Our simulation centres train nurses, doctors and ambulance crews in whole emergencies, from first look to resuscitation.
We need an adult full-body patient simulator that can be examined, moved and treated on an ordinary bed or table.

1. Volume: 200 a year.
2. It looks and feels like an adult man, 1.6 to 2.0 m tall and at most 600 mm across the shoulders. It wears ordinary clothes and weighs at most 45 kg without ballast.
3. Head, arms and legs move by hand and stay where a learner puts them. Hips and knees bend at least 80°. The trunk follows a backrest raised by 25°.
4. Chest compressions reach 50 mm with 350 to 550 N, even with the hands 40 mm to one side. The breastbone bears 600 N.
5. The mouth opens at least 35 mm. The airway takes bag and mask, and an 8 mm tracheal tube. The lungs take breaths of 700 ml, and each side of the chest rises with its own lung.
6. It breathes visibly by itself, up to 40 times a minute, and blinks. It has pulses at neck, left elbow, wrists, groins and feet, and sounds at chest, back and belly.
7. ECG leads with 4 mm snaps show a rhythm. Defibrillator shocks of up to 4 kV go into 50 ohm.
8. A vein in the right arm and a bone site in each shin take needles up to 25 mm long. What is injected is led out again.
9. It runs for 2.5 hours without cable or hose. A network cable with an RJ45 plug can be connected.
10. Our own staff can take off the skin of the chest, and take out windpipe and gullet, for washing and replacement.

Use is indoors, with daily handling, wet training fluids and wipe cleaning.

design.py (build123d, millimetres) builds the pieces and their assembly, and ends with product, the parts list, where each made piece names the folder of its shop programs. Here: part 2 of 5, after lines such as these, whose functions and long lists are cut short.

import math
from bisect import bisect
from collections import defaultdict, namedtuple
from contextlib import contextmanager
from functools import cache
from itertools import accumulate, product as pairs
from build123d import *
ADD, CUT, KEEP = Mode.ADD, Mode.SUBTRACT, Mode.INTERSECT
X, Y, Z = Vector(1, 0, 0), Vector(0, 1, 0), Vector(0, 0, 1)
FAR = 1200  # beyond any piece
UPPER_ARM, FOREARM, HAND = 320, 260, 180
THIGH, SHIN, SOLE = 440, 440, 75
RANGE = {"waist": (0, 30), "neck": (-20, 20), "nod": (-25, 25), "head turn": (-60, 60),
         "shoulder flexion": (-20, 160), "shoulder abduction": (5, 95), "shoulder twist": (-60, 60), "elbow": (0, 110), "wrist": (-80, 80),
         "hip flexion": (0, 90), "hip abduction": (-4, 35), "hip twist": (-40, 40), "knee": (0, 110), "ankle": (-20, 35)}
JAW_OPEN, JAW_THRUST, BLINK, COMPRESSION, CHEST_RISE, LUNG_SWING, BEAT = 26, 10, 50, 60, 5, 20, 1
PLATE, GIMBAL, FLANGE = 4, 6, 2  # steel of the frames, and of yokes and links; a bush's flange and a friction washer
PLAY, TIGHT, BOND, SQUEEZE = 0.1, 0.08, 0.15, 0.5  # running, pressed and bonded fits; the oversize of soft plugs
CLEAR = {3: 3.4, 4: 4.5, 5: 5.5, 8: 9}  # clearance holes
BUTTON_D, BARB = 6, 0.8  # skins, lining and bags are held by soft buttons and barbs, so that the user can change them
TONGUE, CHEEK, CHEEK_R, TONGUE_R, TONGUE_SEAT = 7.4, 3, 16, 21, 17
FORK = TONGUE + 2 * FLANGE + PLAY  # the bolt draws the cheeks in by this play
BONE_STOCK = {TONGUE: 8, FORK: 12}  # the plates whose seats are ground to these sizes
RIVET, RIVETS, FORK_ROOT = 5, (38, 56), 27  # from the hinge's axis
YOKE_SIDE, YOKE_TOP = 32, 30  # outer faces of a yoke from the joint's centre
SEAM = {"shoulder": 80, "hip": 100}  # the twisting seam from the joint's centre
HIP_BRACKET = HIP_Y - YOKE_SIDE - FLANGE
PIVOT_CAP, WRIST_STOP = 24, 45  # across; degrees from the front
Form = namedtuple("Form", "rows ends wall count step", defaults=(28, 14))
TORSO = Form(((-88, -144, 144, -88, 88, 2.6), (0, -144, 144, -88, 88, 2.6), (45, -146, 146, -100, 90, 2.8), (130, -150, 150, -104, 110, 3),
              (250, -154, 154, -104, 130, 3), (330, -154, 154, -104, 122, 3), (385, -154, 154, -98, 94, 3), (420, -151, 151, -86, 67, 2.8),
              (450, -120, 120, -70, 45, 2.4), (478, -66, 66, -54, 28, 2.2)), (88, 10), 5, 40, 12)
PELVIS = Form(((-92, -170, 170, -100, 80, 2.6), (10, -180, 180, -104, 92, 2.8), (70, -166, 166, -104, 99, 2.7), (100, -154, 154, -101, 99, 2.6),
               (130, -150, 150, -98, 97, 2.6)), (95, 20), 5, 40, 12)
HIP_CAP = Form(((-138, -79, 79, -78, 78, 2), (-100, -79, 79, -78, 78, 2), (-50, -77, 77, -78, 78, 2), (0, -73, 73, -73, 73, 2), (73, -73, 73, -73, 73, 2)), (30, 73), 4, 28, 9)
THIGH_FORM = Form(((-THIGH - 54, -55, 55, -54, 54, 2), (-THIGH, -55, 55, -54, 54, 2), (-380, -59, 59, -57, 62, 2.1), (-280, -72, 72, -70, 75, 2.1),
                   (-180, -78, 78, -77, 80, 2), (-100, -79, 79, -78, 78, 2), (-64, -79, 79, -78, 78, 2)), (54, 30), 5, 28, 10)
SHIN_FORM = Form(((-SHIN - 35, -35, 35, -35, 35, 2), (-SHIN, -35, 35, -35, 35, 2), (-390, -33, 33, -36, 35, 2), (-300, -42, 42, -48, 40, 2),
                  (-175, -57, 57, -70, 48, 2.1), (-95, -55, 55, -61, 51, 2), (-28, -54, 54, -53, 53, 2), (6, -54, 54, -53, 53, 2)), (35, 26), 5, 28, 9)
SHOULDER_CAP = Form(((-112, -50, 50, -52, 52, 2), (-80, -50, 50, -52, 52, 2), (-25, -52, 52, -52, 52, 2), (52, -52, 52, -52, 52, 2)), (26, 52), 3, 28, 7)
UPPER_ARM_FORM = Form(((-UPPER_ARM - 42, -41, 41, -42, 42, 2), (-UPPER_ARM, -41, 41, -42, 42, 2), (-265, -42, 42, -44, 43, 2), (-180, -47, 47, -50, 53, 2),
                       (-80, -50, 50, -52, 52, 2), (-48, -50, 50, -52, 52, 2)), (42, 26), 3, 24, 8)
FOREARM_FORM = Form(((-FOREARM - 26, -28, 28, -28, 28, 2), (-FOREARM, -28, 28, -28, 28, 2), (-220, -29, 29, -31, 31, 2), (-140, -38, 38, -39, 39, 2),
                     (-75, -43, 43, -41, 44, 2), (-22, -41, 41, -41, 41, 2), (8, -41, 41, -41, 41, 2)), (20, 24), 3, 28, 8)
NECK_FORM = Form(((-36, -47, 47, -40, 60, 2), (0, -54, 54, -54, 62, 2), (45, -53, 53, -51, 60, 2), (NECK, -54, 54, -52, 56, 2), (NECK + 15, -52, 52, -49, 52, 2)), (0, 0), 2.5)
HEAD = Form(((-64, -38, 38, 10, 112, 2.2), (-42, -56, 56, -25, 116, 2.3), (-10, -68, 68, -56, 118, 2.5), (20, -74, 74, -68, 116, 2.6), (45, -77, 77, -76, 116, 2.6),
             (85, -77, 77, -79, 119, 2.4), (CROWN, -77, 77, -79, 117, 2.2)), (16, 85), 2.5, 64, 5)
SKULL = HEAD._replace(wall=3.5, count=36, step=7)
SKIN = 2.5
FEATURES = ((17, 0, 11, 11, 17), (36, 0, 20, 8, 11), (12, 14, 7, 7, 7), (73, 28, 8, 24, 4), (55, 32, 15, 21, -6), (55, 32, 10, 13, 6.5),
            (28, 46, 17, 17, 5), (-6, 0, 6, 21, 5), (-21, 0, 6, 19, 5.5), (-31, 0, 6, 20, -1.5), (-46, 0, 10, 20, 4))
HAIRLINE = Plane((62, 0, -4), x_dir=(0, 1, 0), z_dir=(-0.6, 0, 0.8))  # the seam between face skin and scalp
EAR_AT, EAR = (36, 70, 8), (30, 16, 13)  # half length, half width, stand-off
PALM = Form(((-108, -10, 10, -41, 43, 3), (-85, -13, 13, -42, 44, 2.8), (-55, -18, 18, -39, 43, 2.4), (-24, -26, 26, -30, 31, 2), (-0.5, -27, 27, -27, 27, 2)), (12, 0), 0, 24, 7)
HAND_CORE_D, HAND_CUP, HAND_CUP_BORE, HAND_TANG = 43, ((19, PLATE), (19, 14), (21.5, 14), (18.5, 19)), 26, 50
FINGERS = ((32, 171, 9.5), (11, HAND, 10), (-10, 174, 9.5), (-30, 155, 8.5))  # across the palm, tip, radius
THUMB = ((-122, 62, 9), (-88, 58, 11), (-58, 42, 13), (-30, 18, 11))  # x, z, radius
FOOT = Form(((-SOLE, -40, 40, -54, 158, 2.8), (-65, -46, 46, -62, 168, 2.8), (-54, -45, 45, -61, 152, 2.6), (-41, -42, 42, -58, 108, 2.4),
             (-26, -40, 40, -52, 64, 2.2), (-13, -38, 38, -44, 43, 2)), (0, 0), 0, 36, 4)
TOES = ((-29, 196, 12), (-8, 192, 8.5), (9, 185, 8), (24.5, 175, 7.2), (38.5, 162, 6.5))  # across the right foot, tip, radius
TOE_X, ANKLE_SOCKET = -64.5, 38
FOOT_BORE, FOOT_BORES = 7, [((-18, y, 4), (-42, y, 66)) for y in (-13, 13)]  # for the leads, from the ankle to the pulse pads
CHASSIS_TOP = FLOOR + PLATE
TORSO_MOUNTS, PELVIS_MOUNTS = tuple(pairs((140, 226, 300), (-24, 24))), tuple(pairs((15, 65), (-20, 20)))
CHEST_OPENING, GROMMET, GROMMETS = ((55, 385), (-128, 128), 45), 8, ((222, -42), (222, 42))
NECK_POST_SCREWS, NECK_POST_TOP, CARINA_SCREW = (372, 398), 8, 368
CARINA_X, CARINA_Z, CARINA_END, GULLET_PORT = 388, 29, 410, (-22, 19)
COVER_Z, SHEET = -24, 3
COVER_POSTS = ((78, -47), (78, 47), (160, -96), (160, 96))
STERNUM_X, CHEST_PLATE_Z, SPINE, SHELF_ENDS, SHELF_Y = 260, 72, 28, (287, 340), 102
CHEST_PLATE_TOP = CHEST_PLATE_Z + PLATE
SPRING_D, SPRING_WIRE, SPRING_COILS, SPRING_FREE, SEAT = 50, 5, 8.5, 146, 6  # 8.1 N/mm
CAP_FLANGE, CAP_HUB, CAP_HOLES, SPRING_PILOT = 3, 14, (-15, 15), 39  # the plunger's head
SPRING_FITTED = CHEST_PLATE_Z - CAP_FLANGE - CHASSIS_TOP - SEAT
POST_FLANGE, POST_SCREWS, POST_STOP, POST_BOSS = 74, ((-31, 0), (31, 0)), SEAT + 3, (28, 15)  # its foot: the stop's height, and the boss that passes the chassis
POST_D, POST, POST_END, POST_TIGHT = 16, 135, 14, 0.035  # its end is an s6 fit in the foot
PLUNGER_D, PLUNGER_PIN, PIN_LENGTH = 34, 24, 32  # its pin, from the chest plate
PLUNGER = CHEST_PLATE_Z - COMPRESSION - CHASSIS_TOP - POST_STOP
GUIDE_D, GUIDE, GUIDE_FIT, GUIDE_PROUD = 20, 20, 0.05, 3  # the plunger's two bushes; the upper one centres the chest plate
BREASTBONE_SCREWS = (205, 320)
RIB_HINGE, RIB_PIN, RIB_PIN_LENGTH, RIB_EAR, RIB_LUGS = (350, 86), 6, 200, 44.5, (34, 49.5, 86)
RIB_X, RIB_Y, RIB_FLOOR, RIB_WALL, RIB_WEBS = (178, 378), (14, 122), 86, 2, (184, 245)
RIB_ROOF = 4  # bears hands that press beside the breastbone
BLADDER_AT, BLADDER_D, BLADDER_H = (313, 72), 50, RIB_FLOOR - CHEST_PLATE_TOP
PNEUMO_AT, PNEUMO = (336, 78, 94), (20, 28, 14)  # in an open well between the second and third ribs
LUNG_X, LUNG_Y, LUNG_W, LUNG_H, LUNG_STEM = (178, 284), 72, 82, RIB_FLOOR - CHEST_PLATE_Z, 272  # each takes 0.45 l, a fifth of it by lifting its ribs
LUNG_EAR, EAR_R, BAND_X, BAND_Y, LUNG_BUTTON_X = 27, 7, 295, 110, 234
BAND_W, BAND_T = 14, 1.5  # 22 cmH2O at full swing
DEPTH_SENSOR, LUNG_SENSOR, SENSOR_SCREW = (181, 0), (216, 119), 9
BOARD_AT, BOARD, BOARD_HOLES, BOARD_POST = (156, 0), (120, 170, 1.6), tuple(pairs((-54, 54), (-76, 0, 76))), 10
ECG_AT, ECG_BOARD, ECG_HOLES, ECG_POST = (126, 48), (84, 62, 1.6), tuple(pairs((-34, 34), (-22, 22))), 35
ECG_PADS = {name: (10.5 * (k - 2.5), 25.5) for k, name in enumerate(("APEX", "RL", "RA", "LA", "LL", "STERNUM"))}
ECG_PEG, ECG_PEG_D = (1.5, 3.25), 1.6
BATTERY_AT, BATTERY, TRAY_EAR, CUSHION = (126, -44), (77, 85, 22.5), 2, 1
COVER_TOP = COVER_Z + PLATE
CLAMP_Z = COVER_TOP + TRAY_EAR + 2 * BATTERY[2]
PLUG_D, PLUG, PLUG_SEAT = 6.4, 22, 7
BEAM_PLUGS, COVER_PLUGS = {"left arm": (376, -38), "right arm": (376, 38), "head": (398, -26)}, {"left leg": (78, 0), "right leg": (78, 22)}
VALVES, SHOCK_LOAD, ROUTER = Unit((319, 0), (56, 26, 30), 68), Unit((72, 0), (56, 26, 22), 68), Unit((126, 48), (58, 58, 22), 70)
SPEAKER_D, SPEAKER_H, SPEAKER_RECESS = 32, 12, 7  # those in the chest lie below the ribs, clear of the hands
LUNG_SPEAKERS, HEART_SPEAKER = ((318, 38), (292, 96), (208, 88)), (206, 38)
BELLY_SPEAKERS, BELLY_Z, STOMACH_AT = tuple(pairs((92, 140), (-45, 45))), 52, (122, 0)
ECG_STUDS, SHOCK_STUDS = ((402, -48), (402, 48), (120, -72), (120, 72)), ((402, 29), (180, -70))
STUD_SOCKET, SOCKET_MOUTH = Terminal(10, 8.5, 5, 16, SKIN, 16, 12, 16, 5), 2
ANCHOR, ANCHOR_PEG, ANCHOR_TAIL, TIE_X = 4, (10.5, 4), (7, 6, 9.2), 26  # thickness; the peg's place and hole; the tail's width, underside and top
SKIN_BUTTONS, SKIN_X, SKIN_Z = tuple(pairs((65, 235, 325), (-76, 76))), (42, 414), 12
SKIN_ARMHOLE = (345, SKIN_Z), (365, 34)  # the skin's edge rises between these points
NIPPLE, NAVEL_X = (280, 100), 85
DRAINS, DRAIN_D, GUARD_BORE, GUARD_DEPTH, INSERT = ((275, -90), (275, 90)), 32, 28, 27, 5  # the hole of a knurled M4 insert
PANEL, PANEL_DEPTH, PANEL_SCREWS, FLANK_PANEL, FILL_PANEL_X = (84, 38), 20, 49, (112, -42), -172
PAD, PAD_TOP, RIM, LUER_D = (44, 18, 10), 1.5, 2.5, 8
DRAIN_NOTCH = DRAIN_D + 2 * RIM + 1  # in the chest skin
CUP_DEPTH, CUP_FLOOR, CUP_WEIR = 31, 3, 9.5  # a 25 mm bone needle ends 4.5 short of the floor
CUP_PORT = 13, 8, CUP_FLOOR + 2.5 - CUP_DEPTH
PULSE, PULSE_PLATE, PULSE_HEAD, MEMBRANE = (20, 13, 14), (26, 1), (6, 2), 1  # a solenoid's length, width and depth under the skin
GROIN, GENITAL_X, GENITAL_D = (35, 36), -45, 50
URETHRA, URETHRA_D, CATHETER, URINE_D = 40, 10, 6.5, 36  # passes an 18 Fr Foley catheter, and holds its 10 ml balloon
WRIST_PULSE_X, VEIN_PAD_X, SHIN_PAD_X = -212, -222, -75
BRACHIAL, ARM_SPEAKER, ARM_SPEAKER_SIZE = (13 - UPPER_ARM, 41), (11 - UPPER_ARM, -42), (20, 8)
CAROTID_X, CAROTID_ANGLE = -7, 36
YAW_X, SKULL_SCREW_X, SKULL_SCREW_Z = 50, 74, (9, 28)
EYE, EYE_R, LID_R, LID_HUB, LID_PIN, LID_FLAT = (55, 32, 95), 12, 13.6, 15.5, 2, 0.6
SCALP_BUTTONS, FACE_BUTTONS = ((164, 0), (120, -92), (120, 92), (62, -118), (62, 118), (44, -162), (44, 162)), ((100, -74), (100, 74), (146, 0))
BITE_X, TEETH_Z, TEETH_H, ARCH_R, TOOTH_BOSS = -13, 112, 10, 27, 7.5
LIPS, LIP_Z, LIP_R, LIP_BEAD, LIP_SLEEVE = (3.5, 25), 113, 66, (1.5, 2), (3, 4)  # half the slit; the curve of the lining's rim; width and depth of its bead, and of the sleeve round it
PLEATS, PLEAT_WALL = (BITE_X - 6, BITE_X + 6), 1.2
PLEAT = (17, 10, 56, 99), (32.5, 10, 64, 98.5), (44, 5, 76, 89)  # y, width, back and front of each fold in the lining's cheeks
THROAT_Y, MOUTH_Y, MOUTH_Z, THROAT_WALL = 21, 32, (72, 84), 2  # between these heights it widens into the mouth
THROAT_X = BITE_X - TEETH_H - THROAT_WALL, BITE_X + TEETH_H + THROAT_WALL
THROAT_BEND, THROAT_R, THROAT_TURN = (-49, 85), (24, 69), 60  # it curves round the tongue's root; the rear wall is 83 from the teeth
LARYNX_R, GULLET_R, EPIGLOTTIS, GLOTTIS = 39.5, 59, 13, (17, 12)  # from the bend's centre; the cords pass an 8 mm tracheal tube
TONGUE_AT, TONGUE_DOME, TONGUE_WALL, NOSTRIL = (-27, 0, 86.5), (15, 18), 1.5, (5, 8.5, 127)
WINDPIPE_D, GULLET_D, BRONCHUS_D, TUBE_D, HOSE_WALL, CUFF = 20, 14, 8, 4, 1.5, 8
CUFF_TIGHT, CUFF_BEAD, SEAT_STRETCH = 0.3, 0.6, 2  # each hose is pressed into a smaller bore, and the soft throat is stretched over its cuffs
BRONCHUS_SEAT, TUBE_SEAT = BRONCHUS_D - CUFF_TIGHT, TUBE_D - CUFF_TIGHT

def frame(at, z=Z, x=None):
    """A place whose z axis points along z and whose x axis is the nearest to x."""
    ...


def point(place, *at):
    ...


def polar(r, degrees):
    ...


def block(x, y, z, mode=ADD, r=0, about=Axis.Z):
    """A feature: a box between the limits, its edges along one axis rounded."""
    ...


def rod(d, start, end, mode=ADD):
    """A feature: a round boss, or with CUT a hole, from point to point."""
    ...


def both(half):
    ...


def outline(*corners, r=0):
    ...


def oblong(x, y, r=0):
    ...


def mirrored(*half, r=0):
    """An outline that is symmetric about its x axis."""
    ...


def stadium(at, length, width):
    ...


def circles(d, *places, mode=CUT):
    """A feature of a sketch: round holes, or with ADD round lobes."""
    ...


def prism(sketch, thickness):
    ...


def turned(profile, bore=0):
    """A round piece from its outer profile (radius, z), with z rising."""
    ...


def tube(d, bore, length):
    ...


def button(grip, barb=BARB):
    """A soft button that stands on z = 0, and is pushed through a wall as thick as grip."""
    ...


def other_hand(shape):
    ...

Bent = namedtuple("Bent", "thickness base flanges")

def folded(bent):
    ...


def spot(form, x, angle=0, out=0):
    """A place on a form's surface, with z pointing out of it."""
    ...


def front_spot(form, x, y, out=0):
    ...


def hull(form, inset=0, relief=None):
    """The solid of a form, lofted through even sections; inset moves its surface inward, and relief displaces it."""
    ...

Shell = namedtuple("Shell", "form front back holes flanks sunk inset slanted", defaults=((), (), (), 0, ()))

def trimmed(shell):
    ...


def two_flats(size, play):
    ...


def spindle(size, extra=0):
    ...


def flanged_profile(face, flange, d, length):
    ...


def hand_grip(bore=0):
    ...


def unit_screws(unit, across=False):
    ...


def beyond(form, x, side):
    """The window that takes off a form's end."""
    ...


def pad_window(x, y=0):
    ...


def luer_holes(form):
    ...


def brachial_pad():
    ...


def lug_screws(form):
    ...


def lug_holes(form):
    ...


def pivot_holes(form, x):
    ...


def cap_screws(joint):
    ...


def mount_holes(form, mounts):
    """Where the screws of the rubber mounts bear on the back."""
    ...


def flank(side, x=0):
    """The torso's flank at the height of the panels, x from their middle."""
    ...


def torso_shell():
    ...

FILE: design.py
def pelvis_shell():
    waist, inner = beyond(PELVIS, 100, 1), HIP_BRACKET - 2
    front = [outline((-130, s * inner), (81, s * inner), (81, s * 140), (45, s * 215), (-130, s * 215), r=22) for s in (-1, 1)]
    back = [outline((-130, s * inner), (-30, s * inner), (15, s * 120), (62, s * 150), (62, s * 215), (-130, s * 215), r=22) for s in (-1, 1)]
    holes = [*((place, CLEAR[5]) for place in mount_holes(PELVIS, PELVIS_MOUNTS)), (spot(PELVIS, GENITAL_X), GENITAL_D)]
    return Shell(PELVIS, [waist, *front, *(pad_window(GROIN[0], y) for y in both(GROIN[1]))], [waist, *back], holes)


def hip_cap():
    """Open toward the pelvis as far as abduction needs."""
    inner, swing = PLATE - YOKE_SIDE, RANGE["hip abduction"][1]
    corner = -inner * math.tan(math.radians(swing / 2))
    windows = [beyond(HIP_CAP, -SEAM["hip"], -1), outline((-150, inner), (corner, inner), (corner + polar(110, swing)[0], inner + polar(110, swing)[1]), (100, -105), (-150, -105), r=11)]
    return Shell(HIP_CAP, windows, windows, [(place, CLEAR[4]) for place in cap_screws("hip")])


def shoulder_cap():
    """Slit from the armpit over its top for the spindle."""
    windows = [beyond(SHOULDER_CAP, -SEAM["shoulder"], -1)]
    return Shell(SHOULDER_CAP, windows, windows, [(place, CLEAR[4]) for place in cap_screws("shoulder")])


SLIT, SLIT_END = 26, 18  # in the shoulder cap: its width, and how far it runs past the top


def thigh_shell(side):
    top = beyond(THIGH_FORM, -SEAM["hip"] - 2, 1)
    front, holes = [top, oblong((-THIGH - 80, -THIGH - 44), both(13), 9)], pivot_holes(THIGH_FORM, -THIGH)
    if side > 0:
        front.append(stadium((FILL_PANEL_X, 0), *PANEL))
        holes += [(spot(THIGH_FORM, FILL_PANEL_X + x), INSERT) for x in both(PANEL_SCREWS)]
    return Shell(THIGH_FORM, front, [top, oblong((-THIGH - 80, -THIGH + 42), both(13), 9)], holes, sunk=lug_screws(THIGH_FORM))


def shin_shell():
    ends = [beyond(SHIN_FORM, -28, 1), beyond(SHIN_FORM, -SHIN - 16, -1)]
    return Shell(SHIN_FORM, [*ends, pad_window(SHIN_PAD_X)], [*ends, mirrored((20, 66), (-25, 62), (-98, 30), r=24), oblong((-SHIN - 60, -SHIN - 4), both(14), 9)],
                 [*pivot_holes(SHIN_FORM, -SHIN), *luer_holes(SHIN_FORM)], sunk=lug_screws(SHIN_FORM))


def upper_arm_shell(side):
    top = beyond(UPPER_ARM_FORM, -SEAM["shoulder"] - 2, 1)
    holes = lug_holes(UPPER_ARM_FORM) + pivot_holes(UPPER_ARM_FORM, -UPPER_ARM)
    front, back = [top, oblong((-UPPER_ARM - 70, -UPPER_ARM + 32), both(12.5), 9)], [top, oblong((-UPPER_ARM - 70, -UPPER_ARM - 33), both(12.5), 10)]
    if side < 0:
        return Shell(UPPER_ARM_FORM, front, back, [*holes, (spot(UPPER_ARM_FORM, *ARM_SPEAKER), ARM_SPEAKER_SIZE[0])], slanted=[brachial_pad()])
    return Shell(UPPER_ARM_FORM, [*front, pad_window(VEIN_PAD_X)], back, holes + luer_holes(UPPER_ARM_FORM))


def forearm_shell():
    ends = [beyond(FOREARM_FORM, -22, 1), beyond(FOREARM_FORM, -FOREARM + 0.5, -1)]
    return Shell(FOREARM_FORM, [*ends, mirrored((20, 52), (-20, 48), (-72, 24), r=20), pad_window(WRIST_PULSE_X)], ends, lug_holes(FOREARM_FORM))


def skull_screws():
    return [frame((SKULL_SCREW_X, side * (HEAD.rows[-1][2] - SKIN), z), Y * side) for side in (-1, 1) for z in SKULL_SCREW_Z]


def skull_buttons():
    return [spot(HEAD, *at, -SKIN) for at in SCALP_BUTTONS + FACE_BUTTONS]


def skull():
    holes = [(place, BUTTON_D + 2 * PLAY) for place in skull_buttons()]
    return Shell(SKULL, [beyond(SKULL, 48, -1), oblong((0, 80), both(58), 12)], [beyond(SKULL, 30, -1)], holes, sunk=skull_screws(), inset=SKIN)


def make_torso_shell():
    return trimmed(torso_shell())


def make_pelvis_shell():
    return trimmed(pelvis_shell())


def make_hip_cap():
    return trimmed(hip_cap())


def make_shoulder_cap():
    with BuildPart() as part:
        add(trimmed(shoulder_cap()))
        block(both(FAR), (-FAR, SLIT_END), both(SLIT / 2), CUT)
    return part.part


def make_left_thigh_shell():
    return trimmed(thigh_shell(-1))


def make_right_thigh_shell():
    return trimmed(thigh_shell(1))


def make_shin_shell():
    return trimmed(shin_shell())


def make_left_upper_arm_shell():
    return trimmed(upper_arm_shell(-1))


def make_right_upper_arm_shell():
    return trimmed(upper_arm_shell(1))


def make_forearm_shell():
    return trimmed(forearm_shell())


def make_skull():
    return trimmed(skull())


# ================================================================ skins, hands and feet
def face_relief(p):
    rise = sum(h * math.exp(-((p.X - x) / dx) ** 2 - ((p.Y - across) / dy) ** 2) for x, y, dx, dy, h in FEATURES for across in {y, -y})
    return p + Z * rise * min(max((p.Z - 60) / 30, 0), 1)


def neck_opening():
    with BuildPart() as part:
        extrude(Plane.YZ.offset(12) * oblong(both(58), (-58, 62), 55), -100)
    return part.part


def face_openings():
    with BuildPart() as part:
        with BuildSketch(Plane.XY.offset(EYE[2])):
            with Locations((EYE[0], -EYE[1]), (EYE[0], EYE[1])):
                Ellipse(5, 12)
            with Locations((BITE_X, 0)):
                Ellipse(*LIPS)
        extrude(amount=60)
    return part.part


@cache
def head_solid():
    with BuildPart() as part:
        add(hull(HEAD, 0, face_relief))
        long, wide, out = EAR
        for side in (-1, 1):
            with Locations((NOSTRIL[0], side * NOSTRIL[1], NOSTRIL[2])):  # blind, so that a mask seals; no nasal airway
                Sphere(5, mode=CUT)
            root = Plane(frame((EAR_AT[0], side * EAR_AT[1], EAR_AT[2]), (-0.1, side, 0.15), (1, 0, -0.2)))
            for size, height in ((0.8, -6), (1, out - 2), (0.92, out)):
                with BuildSketch(root.offset(height)):
                    Ellipse(long * size, wide * size)
            loft(ruled=True)
            for size, height in ((0.4, out - 6), (0.8, out + 0.5)):
                with BuildSketch(root.offset(height)):
                    Ellipse(long * size, wide * size)
            loft(mode=CUT)
    return part.part


def behind_lips(depth):
    """All that lies so far behind the rim of the mouth's lining."""
    return Solid.make_cylinder(LIP_R - depth, 200, Plane((-100, 0, LIP_Z - LIP_R), x_dir=-Z, z_dir=X))


def mouth_outline(out):
    return oblong((THROAT_X[0] - out, THROAT_X[1] + out), both(MOUTH_Y + out), 5 + out)


def lip_bead():
    with BuildPart() as part:
        extrude(Pos(0, 0, MOUTH_Z[1]) * mouth_outline(LIP_BEAD[0]), 60)
        add(behind_lips(0), mode=KEEP)
        add(behind_lips(LIP_BEAD[1]), mode=CUT)
    return part.part


def lip_sleeve():
    """Stands behind the lips, and is stretched over the lining's bead. Air in the mouth presses the two together."""
    with BuildPart() as part:
        extrude(Pos(0, 0, MOUTH_Z[1]) * (mouth_outline(LIP_SLEEVE[0]) - mouth_outline(-SQUEEZE / 2)), 60)
        add([behind_lips(LIP_SLEEVE[1]), lip_bead()], mode=CUT)
    return part.part


@cache
def head_room():
    """The inside of face skin and scalp, less the lips' sleeve and the buttons that pass through the skull."""
    with BuildPart() as part:
        add(hull(HEAD, SKIN, face_relief))
        add([lip_sleeve(), *(place * Rot(180, 0, 0) * button(SKULL.wall + 0.4, 2 * BARB) for place in skull_buttons())], mode=CUT)
    return part.part


@cache
def head_skin():
    with BuildPart() as part:
        add(head_solid())
        add(head_room(), mode=CUT)
        add(neck_opening(), mode=CUT)
    return part.part


def make_face_skin():
    with BuildPart() as part:
        add(head_skin())
        split(bisect_by=HAIRLINE, keep=Keep.TOP)
        add(face_openings(), mode=CUT)
    return part.part


def make_scalp():
    with BuildPart() as part:
        add(head_skin())
        split(bisect_by=HAIRLINE, keep=Keep.BOTTOM)
    return part.part


def neck_skin_opening():
    with BuildPart() as part:
        extrude(Plane.XZ * outline((28, 90), (38, 52), (58, 42), (86, 12), (130, 12), (130, 90), r=8), 80, both=True)
    return part.part


def make_neck_skin():
    with BuildPart() as part:
        add(hull(NECK_FORM))
        add(hull(NECK_FORM, SKIN), mode=CUT)
        add(neck_skin_opening(), mode=CUT)
    return part.part


def chest_skin_edge(start, end):
    """The skin's lower edge as seen from the flank: x, z."""
    return (start, SKIN_Z), *SKIN_ARMHOLE, (end, SKIN_ARMHOLE[1][1])


def chest_skin_extent():
    """The room that the chest skin takes, less its armholes and the holes of studs, buttons and drain inserts."""
    with BuildPart() as part:
        extrude(Plane.XZ * outline(*chest_skin_edge(*SKIN_X), (SKIN_X[1], 160), (SKIN_X[0], 160)), 180, both=True)
        for at, d in [*((at, STUD_SOCKET.head + 2 * PLAY) for at in ECG_STUDS + SHOCK_STUDS), *((at, 8) for at in SKIN_BUTTONS), *((at, DRAIN_NOTCH) for at in DRAINS)]:
            rod(d, spot(TORSO, *at, -2).position, spot(TORSO, *at, 5).position, CUT)
    return part.part


def make_chest_skin():
    with BuildPart() as part:
        add(hull(TORSO, -SKIN))
        for y in both(NIPPLE[1]):
            add(front_spot(TORSO, NIPPLE[0], y, SKIN) * turned(((15, -1.6), (11, 0.6), (4.5, 1.2), (2, 3.2))))
        add(spot(TORSO, NAVEL_X, 0, SKIN) * turned(((4, -1), (9, 1))), mode=CUT)
        add(hull(TORSO, 0), mode=CUT)
        add(chest_skin_extent(), mode=KEEP)
    return part.part


def curl(p):
    """The fingers of the right hand bend toward its palm."""
    return p - Y * (min(p.X + 70, 0) ** 2 / 420)


def digit(*rows):
    return Form(tuple((x, -r, r, z - r, z + r, 2) for x, z, r in rows), (rows[0][2], rows[-1][2]), 0, 12, 4)


@cache
def right_hand_solid():
    with BuildPart() as part:
        add(hull(PALM, 0, curl))
        for z, tip, r in FINGERS:
            add(hull(digit((-tip, z * 1.1, r - 2), (-125, z * 1.06, r - 0.3), (-72, z * 0.92, r - 1)), 0, curl))
        add(hull(digit(*THUMB), 0, curl))
    return part.part


HAND_CORE_AT = frame((-FLANGE, 0, 0), -X, Z)


def hand_pocket():
    with BuildPart() as part:
        rod(HAND_CORE_D, (20, 0, 0), (-FLANGE - PLATE, 0, 0))
        add(HAND_CORE_AT * hand_grip())
    return part.part


def make_right_hand():
    with BuildPart() as part:
        add(right_hand_solid())
        add(hand_pocket(), mode=CUT)
    return part.part


def make_left_hand():
    return other_hand(make_right_hand())


def foot_relief(p):
    """Narrows the right foot at its heel, and draws its outer edge back."""
    low, ahead = min(max((-9 - p.X) / 40, 0), 1), min(max(p.Z / 130, 0), 1)
    return Vector(p.X, p.Y * (1 + low * (0.34 * ahead - 0.16)), p.Z - 0.3 * p.Y * ahead ** 2)


def foot_pads():
    return [frame((-33, y, 78), (1, y / 80, 0.36), Z) for y in both(13)]


@cache
def right_foot_solid():
    with BuildPart() as part:
        add(hull(FOOT, 0, foot_relief))
        for y, tip, r in TOES:
            with BuildSketch(Plane.XZ.offset(-y)):
                add(oblong((TOE_X - r, TOE_X + r), (tip - 75, tip), r - 1) & oblong((TOE_X, 0), (0, FAR)))
            revolve(axis=Axis((TOE_X, y, 0), Z))
        block((-FAR, -SOLE + 0.5), both(FAR), both(FAR), CUT)
    return part.part


@cache
def right_foot_moulding():
    with BuildPart() as part:
        add(right_foot_solid())
        Sphere(ANKLE_SOCKET, mode=CUT)
        block((0, -68), both(BONE_STOCK[FORK] / 2), both(32), CUT)
        block((0, -67), both(FORK / 2 + CHEEK + 3.5), both(CHEEK_R + 0.5), CUT)
        for place in foot_pads():
            extrude(place * Pos(0, 0, -PULSE[2] - 1) * pad_window(0), 25, mode=CUT)
            extrude(place * Pos(0, 0, -0.5) * stadium((0, 0), PAD[0] + 2 * RIM + 1, PAD[1] + 2 * RIM + 1), 10, mode=CUT)  # the pad lies flush
    return part.part


def make_right_foot():
    with BuildPart() as part:
        add(right_foot_moulding())
        for start, end in FOOT_BORES:
            depth = math.dist(start, end)
            add(frame(start, Vector(end) - start) * turned(((FOOT_BORE / 2, 0), (FOOT_BORE / 2, depth), (0.1, depth + 0.3 * FOOT_BORE))), mode=CUT)
    return part.part


def make_left_foot():
    return other_hand(make_right_foot())


# ================================================================ pulse units and soft inserts
def pad_blank():
    """A feature: a soft plug whose rim bears on the shell."""
    extrude(stadium((0, 0), PAD[0] + SQUEEZE, PAD[1] + SQUEEZE), -PAD[2])
    rim = prism(stadium((0, 0), PAD[0] + 2 * RIM, PAD[1] + 2 * RIM), PAD_TOP)
    add(rim.fillet(1.2, rim.edges().group_by(Axis.Z)[-1]))


def pulse_pocket(play):
    """The room of a pulse solenoid, whose plunger touches the skin at z = 0."""
    length, width, depth = PULSE
    with BuildPart() as part:
        block(both((length + play) / 2), both((width + play) / 2), (-depth - 1, 0))
        block(both((PULSE_PLATE[0] + play) / 2), both((width + play) / 2), (-PULSE_HEAD[1] - PULSE_PLATE[1], -PULSE_HEAD[1]))
    return part.part


def make_pulse_pad():
    """The solenoid's front plate is buttoned into two grooves. The membrane over it takes 0.6 of its 3 N."""
    with BuildPart() as part:
        pad_blank()
        add(Pos(0, 0, PAD_TOP - MEMBRANE) * pulse_pocket(PLAY), mode=CUT)
        with BuildSketch(Plane.XY.offset(-PAD[2])):
            add(stadium((0, 0), PAD[0] - 2 * RIM, PAD[1] - 2 * RIM))
            Rectangle(PULSE[0] + 2 * RIM, PAD[1], mode=CUT)
        extrude(amount=PAD[2] / 2, mode=CUT)
    return part.part


def cup_outline(out):
    return stadium((0, 0), *(size - 2 * RIM + 2 * out for size in PAD[:2]))


def cup_barb(out):
    with BuildPart() as part:
        loft([Pos(0, 0, -RIM - down) * cup_outline(out + wide) for down, wide in ((0, BARB / 4), (1, BARB), (1.5, BARB))], ruled=True)
    return part.part


def make_needle_pad():
    """A self-sealing roof over the catch cup, with a ridge that is felt as the vein or the shin's crest. The shell's window keeps its skirt shut under the cup's barb."""
    with BuildPart() as part:
        pad_blank()
        block(both(CUP_WEIR), both(2.5), (-2, PAD_TOP + 1.2), r=2.2, about=None)
        extrude(Pos(0, 0, -RIM) * cup_outline(0), -PAD[2], mode=CUT)
        add(cup_barb(0), mode=CUT)
    return part.part


def make_catch_cup():
    """Stands on the bone. It is fed at the floor of its low end; air, and what is given, leave over a weir under the roof at its high end, into a drain bag."""
    x, y, z = CUP_PORT
    with BuildPart() as part:
        extrude(Pos(0, 0, -RIM) * cup_outline(SQUEEZE / 2), RIM - CUP_DEPTH)
        add(cup_barb(SQUEEZE / 2))
        room = cup_outline(SQUEEZE / 2 - 1.5)
        extrude(room, -RIM - 1, mode=CUT)
        extrude(room & oblong((-FAR, CUP_WEIR), both(FAR)), CUP_FLOOR - CUP_DEPTH, mode=CUT)
        for at, (d, mode) in pairs(both(x), ((TUBE_D + 2.6, ADD), (TUBE_SEAT, CUT))):
            rod(d, (at, 1, z), (at, y, z), mode)
        rod(TUBE_D - 1.5, (x, -1.5, z), (x, 1, z), CUT)
        rod(TUBE_D - 1, (x, -1.5, z - 2), (x, -1.5, 0), CUT)
    return part.part


def plug(d, length, cap):
    """A soft, hollow plug whose rim bears on the shell."""
    r = (d + SQUEEZE) / 2
    with BuildPart() as part:
        add(turned(((r - 1, -length), (r, 1 - length), (r, 0), (d / 2 + RIM, 0), (d / 2 + RIM, 0.6), (r, 1.5))))
        add(turned(((r - 4, -length), (r - 5, 1.5 - cap))), mode=CUT)
    return part.part


def make_drain_insert():
    return plug(GUARD_BORE, 9, 3.5)


def make_drain_guard():
    """Its floor stops scalpel and trocar; a drain's tube turns out of it toward the back."""
    r = (DRAIN_D - BOND) / 2
    with BuildPart() as part:
        add(turned(((r - 2, -GUARD_DEPTH), (r, 2 - GUARD_DEPTH), (r, 0), (DRAIN_D / 2 + RIM, 0), (DRAIN_D / 2 + RIM, 1))))
        rod(GUARD_BORE, (0, 0, 3 - GUARD_DEPTH), (0, 0, 1), CUT)
        block((0, DRAIN_D), both(7), (3 - GUARD_DEPTH, -10), CUT, 4, Axis.X)
    return part.part


def make_pivot_cap():
    return plug(PIVOT_CAP, 6, 2.5)


def make_genital_module():
    """A blank mound with the seat of the catheter valve."""
    r = (GENITAL_D + SQUEEZE) / 2
    with BuildPart() as part:
        add(turned(((r - 1, -10), (r, -9), (r, 0), (r + RIM, 0), (r + RIM, 1), (r - 4, 5), (r - 12, 8), (7, 9)), URETHRA_D))
        add(turned(((r - 6, -10), (r - 7, -2), (8, 3))), mode=CUT)
    return part.part


def make_belly_pad():
    """Stands on the battery clamp and the splash cover; a lip tucks under the rim of the opening."""
    (x0, _), (_, half), r = CHEST_OPENING
    with BuildPart() as part:
        for lip, inset in ((0, 0.3), (4, TORSO.wall + 0.1)):
            with BuildPart():
                extrude(Pos(0, 0, BELLY_Z) * (oblong((x0 - lip, 300), both(half + lip), r + lip) & oblong((0, RIB_X[0] - 8), both(FAR))), 100)
                add(hull(TORSO, inset), mode=KEEP)
        for y, z in ((-70, CLAMP_Z + SHEET), (93, COVER_TOP)):
            add(Pos(STOMACH_AT[0], y) * turned(((10, z), (15, BELLY_Z))))
        for x, y in BELLY_SPEAKERS:
            rod(SPEAKER_D, (x, y, belly_speaker_z(x, y) - SPEAKER_H), (x, y, 200), CUT)
            rod(10, (x, y, 0), (x, y, 200), CUT)
    return part.part


def belly_speaker_z(x, y):
    return round(front_spot(TORSO, x - SPEAKER_D / 2, y).position.Z) - 2


ECG_STUD = (2, -8), (2.5, -7.5), (2.5, 0), (10, 0), (10, 1), (9, 1.6), (1.6, 1.6), (1.6, 3.2), (2, 3.2), (2, 4.6), (1.4, 5.2)  # takes a 4 mm snap
SHOCK_STUD = (2, -8), (2.5, -7.5), (2.5, 0), (12, 0), (12, 1.2), (11, 2), (3.2, 2), (3.2, 3.6), (4, 3.6), (4, 5.2), (3.2, 6)
SKIN_BUTTON = flanged_profile(14, 1.5, 8, 1.5 + SKIN)


def make_ecg_stud():
    return turned(ECG_STUD)


def make_shock_stud():
    return turned(SHOCK_STUD)


def make_stud_socket():
    """Its flange lies on the shell, as high as the skin, and a nut holds it from inside. Stud and ring lug are each screwed against one of its ends."""
    with BuildPart() as part:
        add(spindle(STUD_SOCKET))
        rod(CLEAR[5], (0, 0, -STUD_SOCKET.head_h), (0, 0, SOCKET_MOUTH - STUD_SOCKET.head_h), CUT)
    return part.part


def make_socket_anchor():
    """Lies under the socket's nut, keyed to its flats and pegged into the shell, so that no stud can turn it. The lead is tied to its tail."""
    (peg_x, peg_d), (width, under, top), r = ANCHOR_PEG, ANCHOR_TAIL, STUD_SOCKET.head / 2
    with BuildPart() as part:
        add(turned(((r, 0), (r + 1.5, 1), (r + 1.5, ANCHOR))))
        extrude(Plane.XZ * outline((0, 1.2), (14, 1.2), (TIE_X - 3, under), (TIE_X + 4, under), (TIE_X + 4, top), (TIE_X - 4, top), (13, ANCHOR), (0, ANCHOR)), width / 2, both=True)
        block((TIE_X + 2, TIE_X + 4), both(width / 2 + 1.5), (under, top))
        add(Pos(peg_x, 0) * turned(((peg_d / 2 - 0.6, -3.5), (peg_d / 2 - PLAY, -3), (peg_d / 2 - PLAY, 2))))
        extrude(two_flats(STUD_SOCKET, 3 * PLAY), ANCHOR, mode=CUT)
    return part.part


def make_skin_button():
    return turned(SKIN_BUTTON, CLEAR[4])


# ================================================================ chest
# The chest rides on two oil-filled bronze bushes, 65 between centres, on a hardened and ground post. At a friction of 0.1, hands 40 off its axis
# need 590 N for the full stroke, and it would lock only 325 off. The bushes run at 0.2 MPa m/s of the 1.8 that they bear.
POST_TENON = POST_STOP + POST_BOSS[1] - 1
POST_PROFILE = (((POST_END - 1) / 2, -POST_TENON), ((POST_END + POST_TIGHT) / 2, 1.5 - POST_TENON), ((POST_END + POST_TIGHT) / 2, 0),
                (POST_D / 2, 0), (POST_D / 2, POST - 1.5), (POST_D / 2 - 0.6, POST))
POST_SLOT = (PLUNGER - PLUNGER_PIN - 1, PLUNGER - PLUNGER_PIN + COMPRESSION)


def make_compression_post():
    """Its shoulder lies at z = 0. Its slot runs across the body, clear of the loaded sides; it keeps the chest from turning, and its upper end stops it."""
    with BuildPart() as part:
        add(turned(POST_PROFILE))
        with BuildSketch(Plane.XZ):
            with Locations((0, sum(POST_SLOT) / 2)):
                SlotCenterToCenter(POST_SLOT[1] - POST_SLOT[0], RIB_PIN + PLAY, rotation=90)
        extrude(amount=FAR, both=True, mode=CUT)
    return part.part


def make_post_foot():
    """Seats the spring, and stops the plunger at the end of its stroke."""
    boss, deep, pilot = POST_BOSS[0] / 2, POST_BOSS[1], SPRING_PILOT / 2
    with BuildPart() as part:
        add(turned(((boss - 1, -deep), (boss, 1 - deep), (boss, 0), (POST_FLANGE / 2, 0), (POST_FLANGE / 2, SEAT),
                    (pilot, SEAT), (pilot, POST_STOP - 0.5), (pilot - 0.5, POST_STOP)), POST_END))
        for at in POST_SCREWS:
            rod(CLEAR[4], (*at, 0), (*at, SEAT), CUT)
    return part.part


def make_plunger():
    """Its head lies under the chest plate at z = 0, and seats the spring."""
    rim, pilot, r = SPRING_D / 2 + 2, SPRING_PILOT / 2, PLUNGER_D / 2
    with BuildPart() as part:
        add(turned(((rim, 0), (rim, CAP_FLANGE), (pilot, CAP_FLANGE), (pilot, CAP_HUB + 5), (r, CAP_HUB + 6), (r, PLUNGER - 1), (r - 1, PLUNGER)), GUIDE_D))
        rod(RIB_PIN, (0, -rim, PLUNGER_PIN), (0, rim, PLUNGER_PIN), CUT)
        for x in CAP_HOLES:
            rod(5, (x, 0, 0), (x, 0, CAP_HUB), CUT)
            rod(4.2, (x, 0, 0), (x, 0, CAP_HUB + 2), CUT)
    return part.part


def make_compression_spring():
    return tube(SPRING_D, SPRING_D - 2 * SPRING_WIRE, SPRING_FITTED)

def band_hook(side):
    """A feature of a sketch: the hook of a compliance band."""
    end = BAND_Y + BAND_W / 2 + 0.5
    add(oblong((BAND_X - 5, BAND_X + 5), (side * (SHELF_Y - 1), side * (end + 1))))
    add(oblong((BAND_X - 8, BAND_X + 8), (side * end, side * (end + 4)), 1))


def chest_plate():
    """A spine under the breastbone, two shelves for the rise bladders, and two prongs that end the lung plates' swing."""
    (x, z), root = RIB_HINGE, RIB_EAR - 2 * PLATE
    prong = x + (EAR_R + polar(z - CHEST_PLATE_Z, LUNG_SWING)[1]) / math.cos(math.radians(LUNG_SWING))
    with BuildSketch() as base:
        add(oblong((RIB_X[0] - 2, SHELF_ENDS[1]), both(SPINE), 4))
        add(oblong(SHELF_ENDS, both(SHELF_Y), 2))
        add(oblong((SHELF_ENDS[0], prong + 1), both(root)))
        add(oblong((prong, prong + 8), both(LUNG_Y - 12), 1))
        add(oblong((prong - 3, FAR), both(10), 2), mode=CUT)  # passes the carina's foot
        for side in (-1, 1):
            band_hook(side)
        circles(GUIDE_D + 3 * PLAY, (STERNUM_X, 0))
        circles(CLEAR[5], *[(STERNUM_X + off, 0) for off in CAP_HOLES])
        circles(4, *[(at, 0) for at in BREASTBONE_SCREWS])
        circles(5, (x, 0))  # for the rib pin's set screw
        circles(12.2, *[(BLADDER_AT[0], y) for y in both(BLADDER_AT[1])])
    return Bent(PLATE, Rot(0, 0, 90) * base.sketch, {y: hinge_ear(z - CHEST_PLATE_Z) for y in both(RIB_EAR)})


def hinge_ear(height):
    y = RIB_HINGE[0]
    with BuildSketch() as sketch:
        add(oblong((0, height), (y - EAR_R, y + EAR_R)))
        circles(2 * EAR_R, (height, y), mode=ADD)
        circles(RIB_PIN + 2 * PLAY, (height, y))
    return sketch.sketch


def lung_plate(side):
    """Hangs on the rib pin, so that it goes down with a compression. The lung lies between it and the ribs, and presses on both alike."""
    def across(*limits):
        return [side * (LUNG_Y + y) for y in limits]

    with BuildSketch() as base:
        add(oblong(LUNG_X, across(*both(LUNG_W / 2)), 4))
        add(oblong((LUNG_STEM, SHELF_ENDS[1] - 2), across(-LUNG_EAR, SHELF_Y - LUNG_Y), 2))
        add(oblong((LUNG_STEM, RIB_HINGE[0] + EAR_R), across(*both(LUNG_EAR - 2 * PLATE))))
        add(oblong((LUNG_SENSOR[0] - 26, LUNG_SENSOR[0] + 8), across(0, LUNG_SENSOR[1] + 5 - LUNG_Y), 3))
        band_hook(side)
        add(oblong([BLADDER_AT[0] + x for x in both(14)], across(*both(12)), 6), mode=CUT)  # passes the rise bladder's stem and nut
        circles(12.2, (LUNG_STEM, side * LUNG_Y))
    return Bent(PLATE, Rot(0, 0, 90) * Pos(0, -side * LUNG_Y) * base.sketch, {y: hinge_ear(RIB_HINGE[1] - CHEST_PLATE_Z + PLATE) for y in both(LUNG_EAR)})


def make_chest_plate():
    return folded(chest_plate())


def make_left_lung_plate():
    return folded(lung_plate(-1))


def make_right_lung_plate():
    return folded(lung_plate(1))


def cuff_bead(d):
    """The profile of the bead on a hose's cuff, from the hose's end."""
    r = (d - CUFF_TIGHT) / 2
    return (r, 1), (d / 2 + CUFF_BEAD, 3), (d / 2 + CUFF_BEAD, 4), (r, 4.6)


def cuff_seat(d, stretch=0):
    """stretch: how much smaller a soft seat is moulded. Its mouth still takes the hose's end."""
    r, mouth = (d - CUFF_TIGHT - stretch) / 2, (d - CUFF_TIGHT) / 2 + CUFF_BEAD
    return turned(((r, 0), *cuff_bead(d - stretch), (r, CUFF - 1 - stretch / 2), (mouth, CUFF + 0.2), (mouth, 2 * CUFF)))


def make_carina():
    """Divides the windpipe into the two bronchi; an elbow beside it leads the gullet on to the stomach's hose."""
    x, z, (gullet_y, gullet_z) = CARINA_X, CARINA_Z, GULLET_PORT
    elbow = CARINA_END - CUFF - 5
    with BuildPart() as part:
        block((CARINA_SCREW - 5, x + 14), both(6), (NECK_POST_TOP - 3, NECK_POST_TOP + 4))
        block(both(FAR), both(BONE_STOCK[TONGUE] / 2 + 0.5), (0, NECK_POST_TOP), CUT)  # straddles the neck post
        block((x - 6, x + 14), both(4), (NECK_POST_TOP, z))
        rod(WINDPIPE_D + 4, (x - 8, 0, z), (CARINA_END, 0, z))
        rod(BRONCHUS_D + 4, (x, -20, z), (x, 20, z))
        rod(BRONCHUS_D + 4, (x, 0, z), (x, 0, z + 17))
        rod(TUBE_D + 4, (x + 9, 0, z), (x + 9, 20, z))
        rod(GULLET_D + 4, (elbow - 6, *GULLET_PORT), (CARINA_END, *GULLET_PORT))
        rod(BRONCHUS_D + 3, (elbow, *GULLET_PORT), (elbow, gullet_y - 14, gullet_z))
        rod(8, (CARINA_END - 6, 0, z), (CARINA_END - 6, *GULLET_PORT))
        for d, start, at in ((WINDPIPE_D, x - 6, (0, z)), (GULLET_D, elbow - 4.5, GULLET_PORT)):
            rod(d - 4, (start, *at), (CARINA_END, *at), CUT)
            add(frame((CARINA_END - CUFF, *at), X) * cuff_seat(d), mode=CUT)
        rod(BRONCHUS_SEAT, (x, -20, z), (x, 20, z), CUT)
        rod(BRONCHUS_SEAT, (elbow, *GULLET_PORT), (elbow, gullet_y - 14, gullet_z), CUT)
        rod(BRONCHUS_D + BOND, (x, 0, z), (x, 0, z + 17), CUT)  # relief valve
        rod(TUBE_SEAT, (x + 9, 0, z), (x + 9, 20, z), CUT)  # carbon dioxide
        rod(CLEAR[4], (CARINA_SCREW, 0, 0), (CARINA_SCREW, 0, z), CUT)
    return part.part


def make_breastbone():
    foot, half = CHEST_PLATE_TOP, RIB_Y[0] - 0.5
    with BuildPart() as part:
        block((RIB_X[0], RIB_HINGE[0] + 6), both(half - 1), (foot, 200), r=8)
        add(hull(TORSO, 4), mode=CUT)
        with BuildSketch(Plane.XZ):
            add(oblong((RIB_X[0], RIB_HINGE[0]), (foot, 200)))
        extrude(amount=4, both=True)
        block((RIB_HINGE[0] - 8, RIB_HINGE[0] + 8), both(half), (foot, 200))
        extrude(Pos(0, 0, foot) * stadium((STERNUM_X, 0), 2 * CAP_HOLES[1] + 24, 24), 100)
        rod(POST_D + 1.5, (STERNUM_X, 0, foot), (STERNUM_X, 0, CHASSIS_TOP + POST_STOP + POST + COMPRESSION + 1), CUT)  # takes the post's end
        for x in BREASTBONE_SCREWS:
            block((x - 2, x + 2), both(half - 2), (foot, 200))
            rod(2.8, (x, 0, foot), (x, 0, foot + 15), CUT)
        rod(RIB_PIN + 3 * PLAY, (RIB_HINGE[0], -half, RIB_HINGE[1]), (RIB_HINGE[0], half, RIB_HINGE[1]), CUT)
        rod(CLEAR[5], (RIB_HINGE[0], 0, foot), (RIB_HINGE[0], 0, RIB_HINGE[1]), CUT)
        for x in CAP_HOLES:
            rod(CAP_HEAD[5] + 1, (STERNUM_X + x, 0, foot), (STERNUM_X + x, 0, 200), CUT)
        add(hull(TORSO, 0), mode=KEEP)
    return part.part


RIB_CAGE = TORSO._replace(rows=TORSO.rows[2:-1], ends=(0, 0), step=5)


def rib_relief(p):
    """The hollows between the ribs, which slope down toward the flanks."""
    return p - Z * 1.2 * (1 + math.cos((p.X + p.Y ** 2 / 500) * math.tau / 32))


def rib_plate(speakers):
    """The ribs stand on a flat floor, which lung and rise bladder lift, and whose feet rest on the chest plate."""
    (x0, x1), (y0, y1), (well_x, well_y, well_z) = RIB_X, RIB_Y, PNEUMO_AT
    plan = outline((x0, y0), (x1, y0), (x1, 70), (325, y1), (x0, y1), r=10)
    with BuildPart() as part:
        extrude(Pos(0, 0, 60) * plan, 100)
        add(hull(RIB_CAGE, 0.2 + RIB_ROOF, rib_relief), mode=CUT)
        extrude(Pos(0, 0, RIB_FLOOR) * (plan & oblong((0, SHELF_ENDS[1]), both(FAR))), RIB_WALL)
        block((RIB_WEBS[0], SHELF_ENDS[1]), (y0 + 2, y0 + 2 + RIB_WALL), (CHEST_PLATE_TOP, 160))
        block((SHELF_ENDS[0] + 3, SHELF_ENDS[0] + 11), (SHELF_Y - 6, SHELF_Y - 1), (CHEST_PLATE_TOP, RIB_FLOOR))
        for x in RIB_WEBS:
            block((x, x + RIB_WALL), (y0 + 2, y1 - 2), (RIB_FLOOR, 160))
        block((RIB_WEBS[1], RIB_WEBS[1] + RIB_WALL), (LUNG_Y - 26, LUNG_Y + 20), (RIB_FLOOR + 6, RIB_FLOOR + 20), CUT, 6, Axis.X)  # for the leads
        for y in RIB_LUGS:
            block((RIB_HINGE[0] - 6, RIB_HINGE[0] + 6), (y, y + 6), (RIB_HINGE[1] - 6, 160), r=5, about=Axis.Y)
            block((SHELF_ENDS[1] - 3, RIB_HINGE[0]), (y, y + 6), (RIB_FLOOR, 160))
        for wall, foot, mode in ((RIB_WALL, RIB_FLOOR, ADD), (-SQUEEZE / 2, well_z, CUT)):
            length, width = (size / 2 + wall for size in PNEUMO[:2])
            block((well_x - length, well_x + length), (well_y - width, well_y + width), (foot, 160), mode, 4)
        rod(TUBE_D + 2, (well_x, well_y, well_z + 4), (well_x + 20, well_y, well_z + 4), CUT)
        rod(RIB_PIN + 0.3, (RIB_HINGE[0], 0, RIB_HINGE[1]), (RIB_HINGE[0], y1, RIB_HINGE[1]), CUT)
        for at in (BLADDER_AT, (LUNG_BUTTON_X, LUNG_Y)):
            rod(BUTTON_D + 2 * PLAY, (*at, RIB_FLOOR), (*at, RIB_FLOOR + RIB_WALL), CUT)
        screw = LUNG_SENSOR[0] - SENSOR_SCREW, LUNG_SENSOR[1]
        block((screw[0] - 4, screw[0] + 4), (screw[1] - 4, screw[1] + 3.5), (RIB_FLOOR, RIB_FLOOR + 8))
        rod(2.4, (*screw, RIB_FLOOR), (*screw, RIB_FLOOR + 8), CUT)
        for at in speakers:
            cup = front_spot(TORSO, *at)
            rod(SPEAKER_D + 3, point(cup, 0, 0, 3), point(cup, 0, 0, -SPEAKER_RECESS - 8))
            rod(SPEAKER_D, point(cup, 0, 0, 8), point(cup, 0, 0, -SPEAKER_RECESS - SPEAKER_H - 0.5), CUT)
        add(hull(RIB_CAGE, 0.2, rib_relief), mode=KEEP)
    return part.part


def make_right_rib_plate():
    return rib_plate(LUNG_SPEAKERS)


def make_left_rib_plate():
    return other_hand(rib_plate((*LUNG_SPEAKERS, HEART_SPEAKER)))


# ================================================================ electrics and panels
def circuit_board(size, holes, pegs=()):
    with BuildPart() as part:
        with BuildSketch():
            Rectangle(*size[:2])
            circles(3.2, *holes)
            circles(ECG_PEG_D, *pegs)
        extrude(amount=size[2])
    return part.part


def make_base_board():
    return circuit_board(BOARD, BOARD_HOLES)


def make_ecg_board():
    return circuit_board(ECG_BOARD, ECG_HOLES, [(x + ECG_PEG[0], y + ECG_PEG[1]) for x, y in ECG_PADS.values()])


CLAMP_POSTS = [(BATTERY_AT[0], BATTERY_AT[1] + y) for y in both(BATTERY[1] / 2 + 8)]


def make_splash_cover():
    with BuildPart() as part:
        with BuildSketch():
            add(mirrored((70, 53), (84, 104), (168, 104), r=4))
            add(oblong((160, DEPTH_SENSOR[0] + 7), (-8, SENSOR_SCREW + 7), 3))
            circles(CLEAR[4], *COVER_POSTS)
            circles(PLUG_SEAT + 2 * PLAY, *COVER_PLUGS.values())
            circles(3, (DEPTH_SENSOR[0], SENSOR_SCREW), *[(ECG_AT[0] + x, ECG_AT[1] + y) for x, y in ECG_HOLES])
            circles(4, *CLAMP_POSTS, *unit_screws(ROUTER))
        extrude(amount=PLATE)
    return part.part


def make_battery_tray():
    x, y = BATTERY[0] / 2 + 0.35, BATTERY[1] / 2 + 0.35
    with BuildPart() as part:
        block(both(x + 1.6), both(y + 1.6), (0, 30), r=2)
        block(both(7), both(y + 14), (0, TRAY_EAR), r=3)
        block(both(x), both(y), (TRAY_EAR - CUSHION, 30), CUT)
        block(both(x - 10), both(y - 10), (0, 2), CUT, 6)
        block(both(FAR), both(y - 14), (6, 40), CUT, 4, Axis.X)
        for _, post in CLAMP_POSTS:
            rod(CLEAR[4], (0, post - BATTERY_AT[1], 0), (0, post - BATTERY_AT[1], TRAY_EAR), CUT)
    return part.part


def make_battery_clamp():
    with BuildPart() as part:
        with BuildSketch():
            RectangleRounded(20, BATTERY[1] + 30, 5)
            circles(CLEAR[4], *[(0, y - BATTERY_AT[1]) for _, y in CLAMP_POSTS])
        extrude(amount=SHEET)
    return part.part


def flank_panel_at(side):
    return frame((FLANK_PANEL[0], side * round(abs(flank(side).position.Y) - PANEL_DEPTH), FLANK_PANEL[1]), Y * side)


FILL_PANEL_AT = Pos(FILL_PANEL_X, 0, THIGH_FORM.rows[4][4] - PANEL_DEPTH)
PORTS = -26, 26, 0
KEYSTONE = 14.8, 19.4, 1.5  # window and wall in which an RJ45 keystone module latches from behind


def panel(form, floor, screws, holes, keystone=False):
    """A recessed cup whose rim follows the shell; floor: the face that the connectors stand on."""
    length, width = PANEL[0] - 0.6, PANEL[1] - 0.6
    with BuildPart() as part:
        extrude(floor * stadium((0, 0), 2 * PANEL_SCREWS + 12, width + 8), 50)
        add(hull(form, -0.1), mode=CUT)
        extrude(floor * Pos(0, 0, -2) * stadium((0, 0), length, width), 50)
        add(hull(form, -2), mode=KEEP)
        extrude(floor * stadium((0, 0), length - 4, width - 4), 50, mode=CUT)
        for x, d in zip(PORTS, holes):
            rod(d, point(floor, x, 0, 0), point(floor, x, 0, -2), CUT)
        if keystone:
            extrude(floor * oblong(both(KEYSTONE[0] / 2), both(KEYSTONE[1] / 2)), -2, mode=CUT)
            extrude(floor * Pos(0, 0, -KEYSTONE[2]) * oblong(both(KEYSTONE[0] / 2 + 2), both(KEYSTONE[1] / 2 + 3), 1), -2, mode=CUT)
        for place in screws:
            rod(CLEAR[4], point(place, 0, 0, -1), point(place, 0, 0, 4), CUT)
    return part.part


def make_power_panel():
    return panel(TORSO, flank_panel_at(1), [flank(1, x) for x in both(PANEL_SCREWS)], (8.2, 12.2), keystone=True)


def make_air_panel():
    """Outside air, carbon dioxide, and the hose of the blood pressure cuff."""
    return panel(TORSO, flank_panel_at(-1), [flank(-1, x) for x in both(PANEL_SCREWS)], (12.2,) * 3)


def make_fill_panel():
    return panel(THIGH_FORM, FILL_PANEL_AT, [spot(THIGH_FORM, FILL_PANEL_X + x) for x in both(PANEL_SCREWS)], (12.2,) * 2)


# ================================================================ neck and head
def carotids():
    return [spot(NECK_FORM, CAROTID_X, a, -SKIN - 0.2) for a in both(CAROTID_ANGLE)]


def make_neck_collar():
    """Spaces the neck links, backs the neck skin and holds the two carotid solenoids."""
    with BuildPart() as part:
        extrude(Plane.XZ * outline((-14, 70), (-2, 70), (52, -70), (38, -70)), FAR, both=True)
        add(hull(NECK_FORM, SKIN + 4.5), mode=CUT)
        block((FORK_ROOT, RIVETS[1] + 8), both(FORK / 2), (-13, 8))
        block((FORK_ROOT, FORK_ROOT + 16), both(3), (-FAR, 0))
        block((FORK_ROOT, FORK_ROOT + 9), both(FAR), (-24, -16))
        add(hull(NECK_FORM, SKIN), mode=KEEP)
        for place in carotids():
            extrude(place * Pos(0, 0, -PULSE_HEAD[1] - PULSE_PLATE[1]) * oblong(both(PULSE[0] / 2 + 3), both(PULSE[1] / 2 + 2), 1), -6)
            add(place * pulse_pocket(2 * BOND), mode=CUT)
            extrude(place * Pos(0, 0, -PULSE_HEAD[1] - PULSE_PLATE[1]) * oblong(both(PULSE[0]), both(PULSE[1] / 2 + 1)), 6, mode=CUT)
        for x in RIVETS:
            rod(RIVET + 2 * PLAY, (x, -FORK, 0), (x, FORK, 0), CUT)
    return part.part


def throat_end(r):
    """A place on the throat's lower end, with z pointing down the neck and x toward the spine."""
    along, down = polar(1, -THROAT_TURN), polar(1, -THROAT_TURN - 90)
    return frame((THROAT_BEND[0] + r * along[0], 0, THROAT_BEND[1] + r * along[1]), (down[0], 0, down[1]), (along[0], 0, along[1]))


def throat_form(inset):
    """The flat mouth, and the pharynx that deepens behind the tongue. Two folds make each cheek 65 long, and the open mouth needs 56."""
    (x, z), (floor, roof), thin = THROAT_BEND, THROAT_X, min(inset, PLEAT_WALL)
    with BuildPart() as part:
        with BuildSketch(Plane.XZ) as side:
            circles(2 * (THROAT_R[1] - inset), THROAT_BEND, mode=ADD)
            circles(2 * (THROAT_R[0] + inset), THROAT_BEND)
            add(oblong((x, roof - inset), (0, z)), mode=KEEP)
            add(Pos(x, z) * Rot(0, 0, -THROAT_TURN) * oblong(both(FAR), (inset, FAR)), mode=KEEP)
            add(oblong((floor + inset, roof - inset), (z, z + 5)))
            fillet(side.vertices().group_by(Axis.X)[-1].sort_by(Axis.Y)[0], 20 - inset)
        extrude(amount=THROAT_Y - inset, both=True)
        loft([Pos(0, 0, height) * oblong((floor + inset, roof - inset), both(half - inset), 5 - inset)
              for height, half in ((MOUTH_Z[0], THROAT_Y - 1), (MOUTH_Z[1], MOUTH_Y), (160, MOUTH_Y))], ruled=True)
        for middle, side in pairs(PLEATS, (-1, 1)):
            loft([Plane.XZ.offset(side * (y - thin * (y == PLEAT[-1][0]))) * Pos(middle, 0) * oblong(both(width / 2 - thin), (back + 1.3 * thin, front - 1.3 * thin), 2 - thin)
                  for y, width, back, front in PLEAT], ruled=True)
    return part.part


def throat_room():
    """The larynx stands up into it as a slanting collar, whose high front is the epiglottis."""
    r = WINDPIPE_D / 2 + 1
    with BuildPart() as larynx:
        add(Pos(0, 0, -2 * EPIGLOTTIS) * tube(2 * r, 2 * (r - THROAT_WALL), 2 * EPIGLOTTIS))
        extrude(Plane.XZ * outline((-r - 1, 0), (r + 1, 0), (r + 1, -THROAT_WALL - 3), (-r - 1, -THROAT_WALL - EPIGLOTTIS)), FAR, both=True, mode=KEEP)
    with BuildPart() as part:
        add(throat_form(THROAT_WALL))
        add(throat_end(LARYNX_R) * larynx.part, mode=CUT)
    return part.part
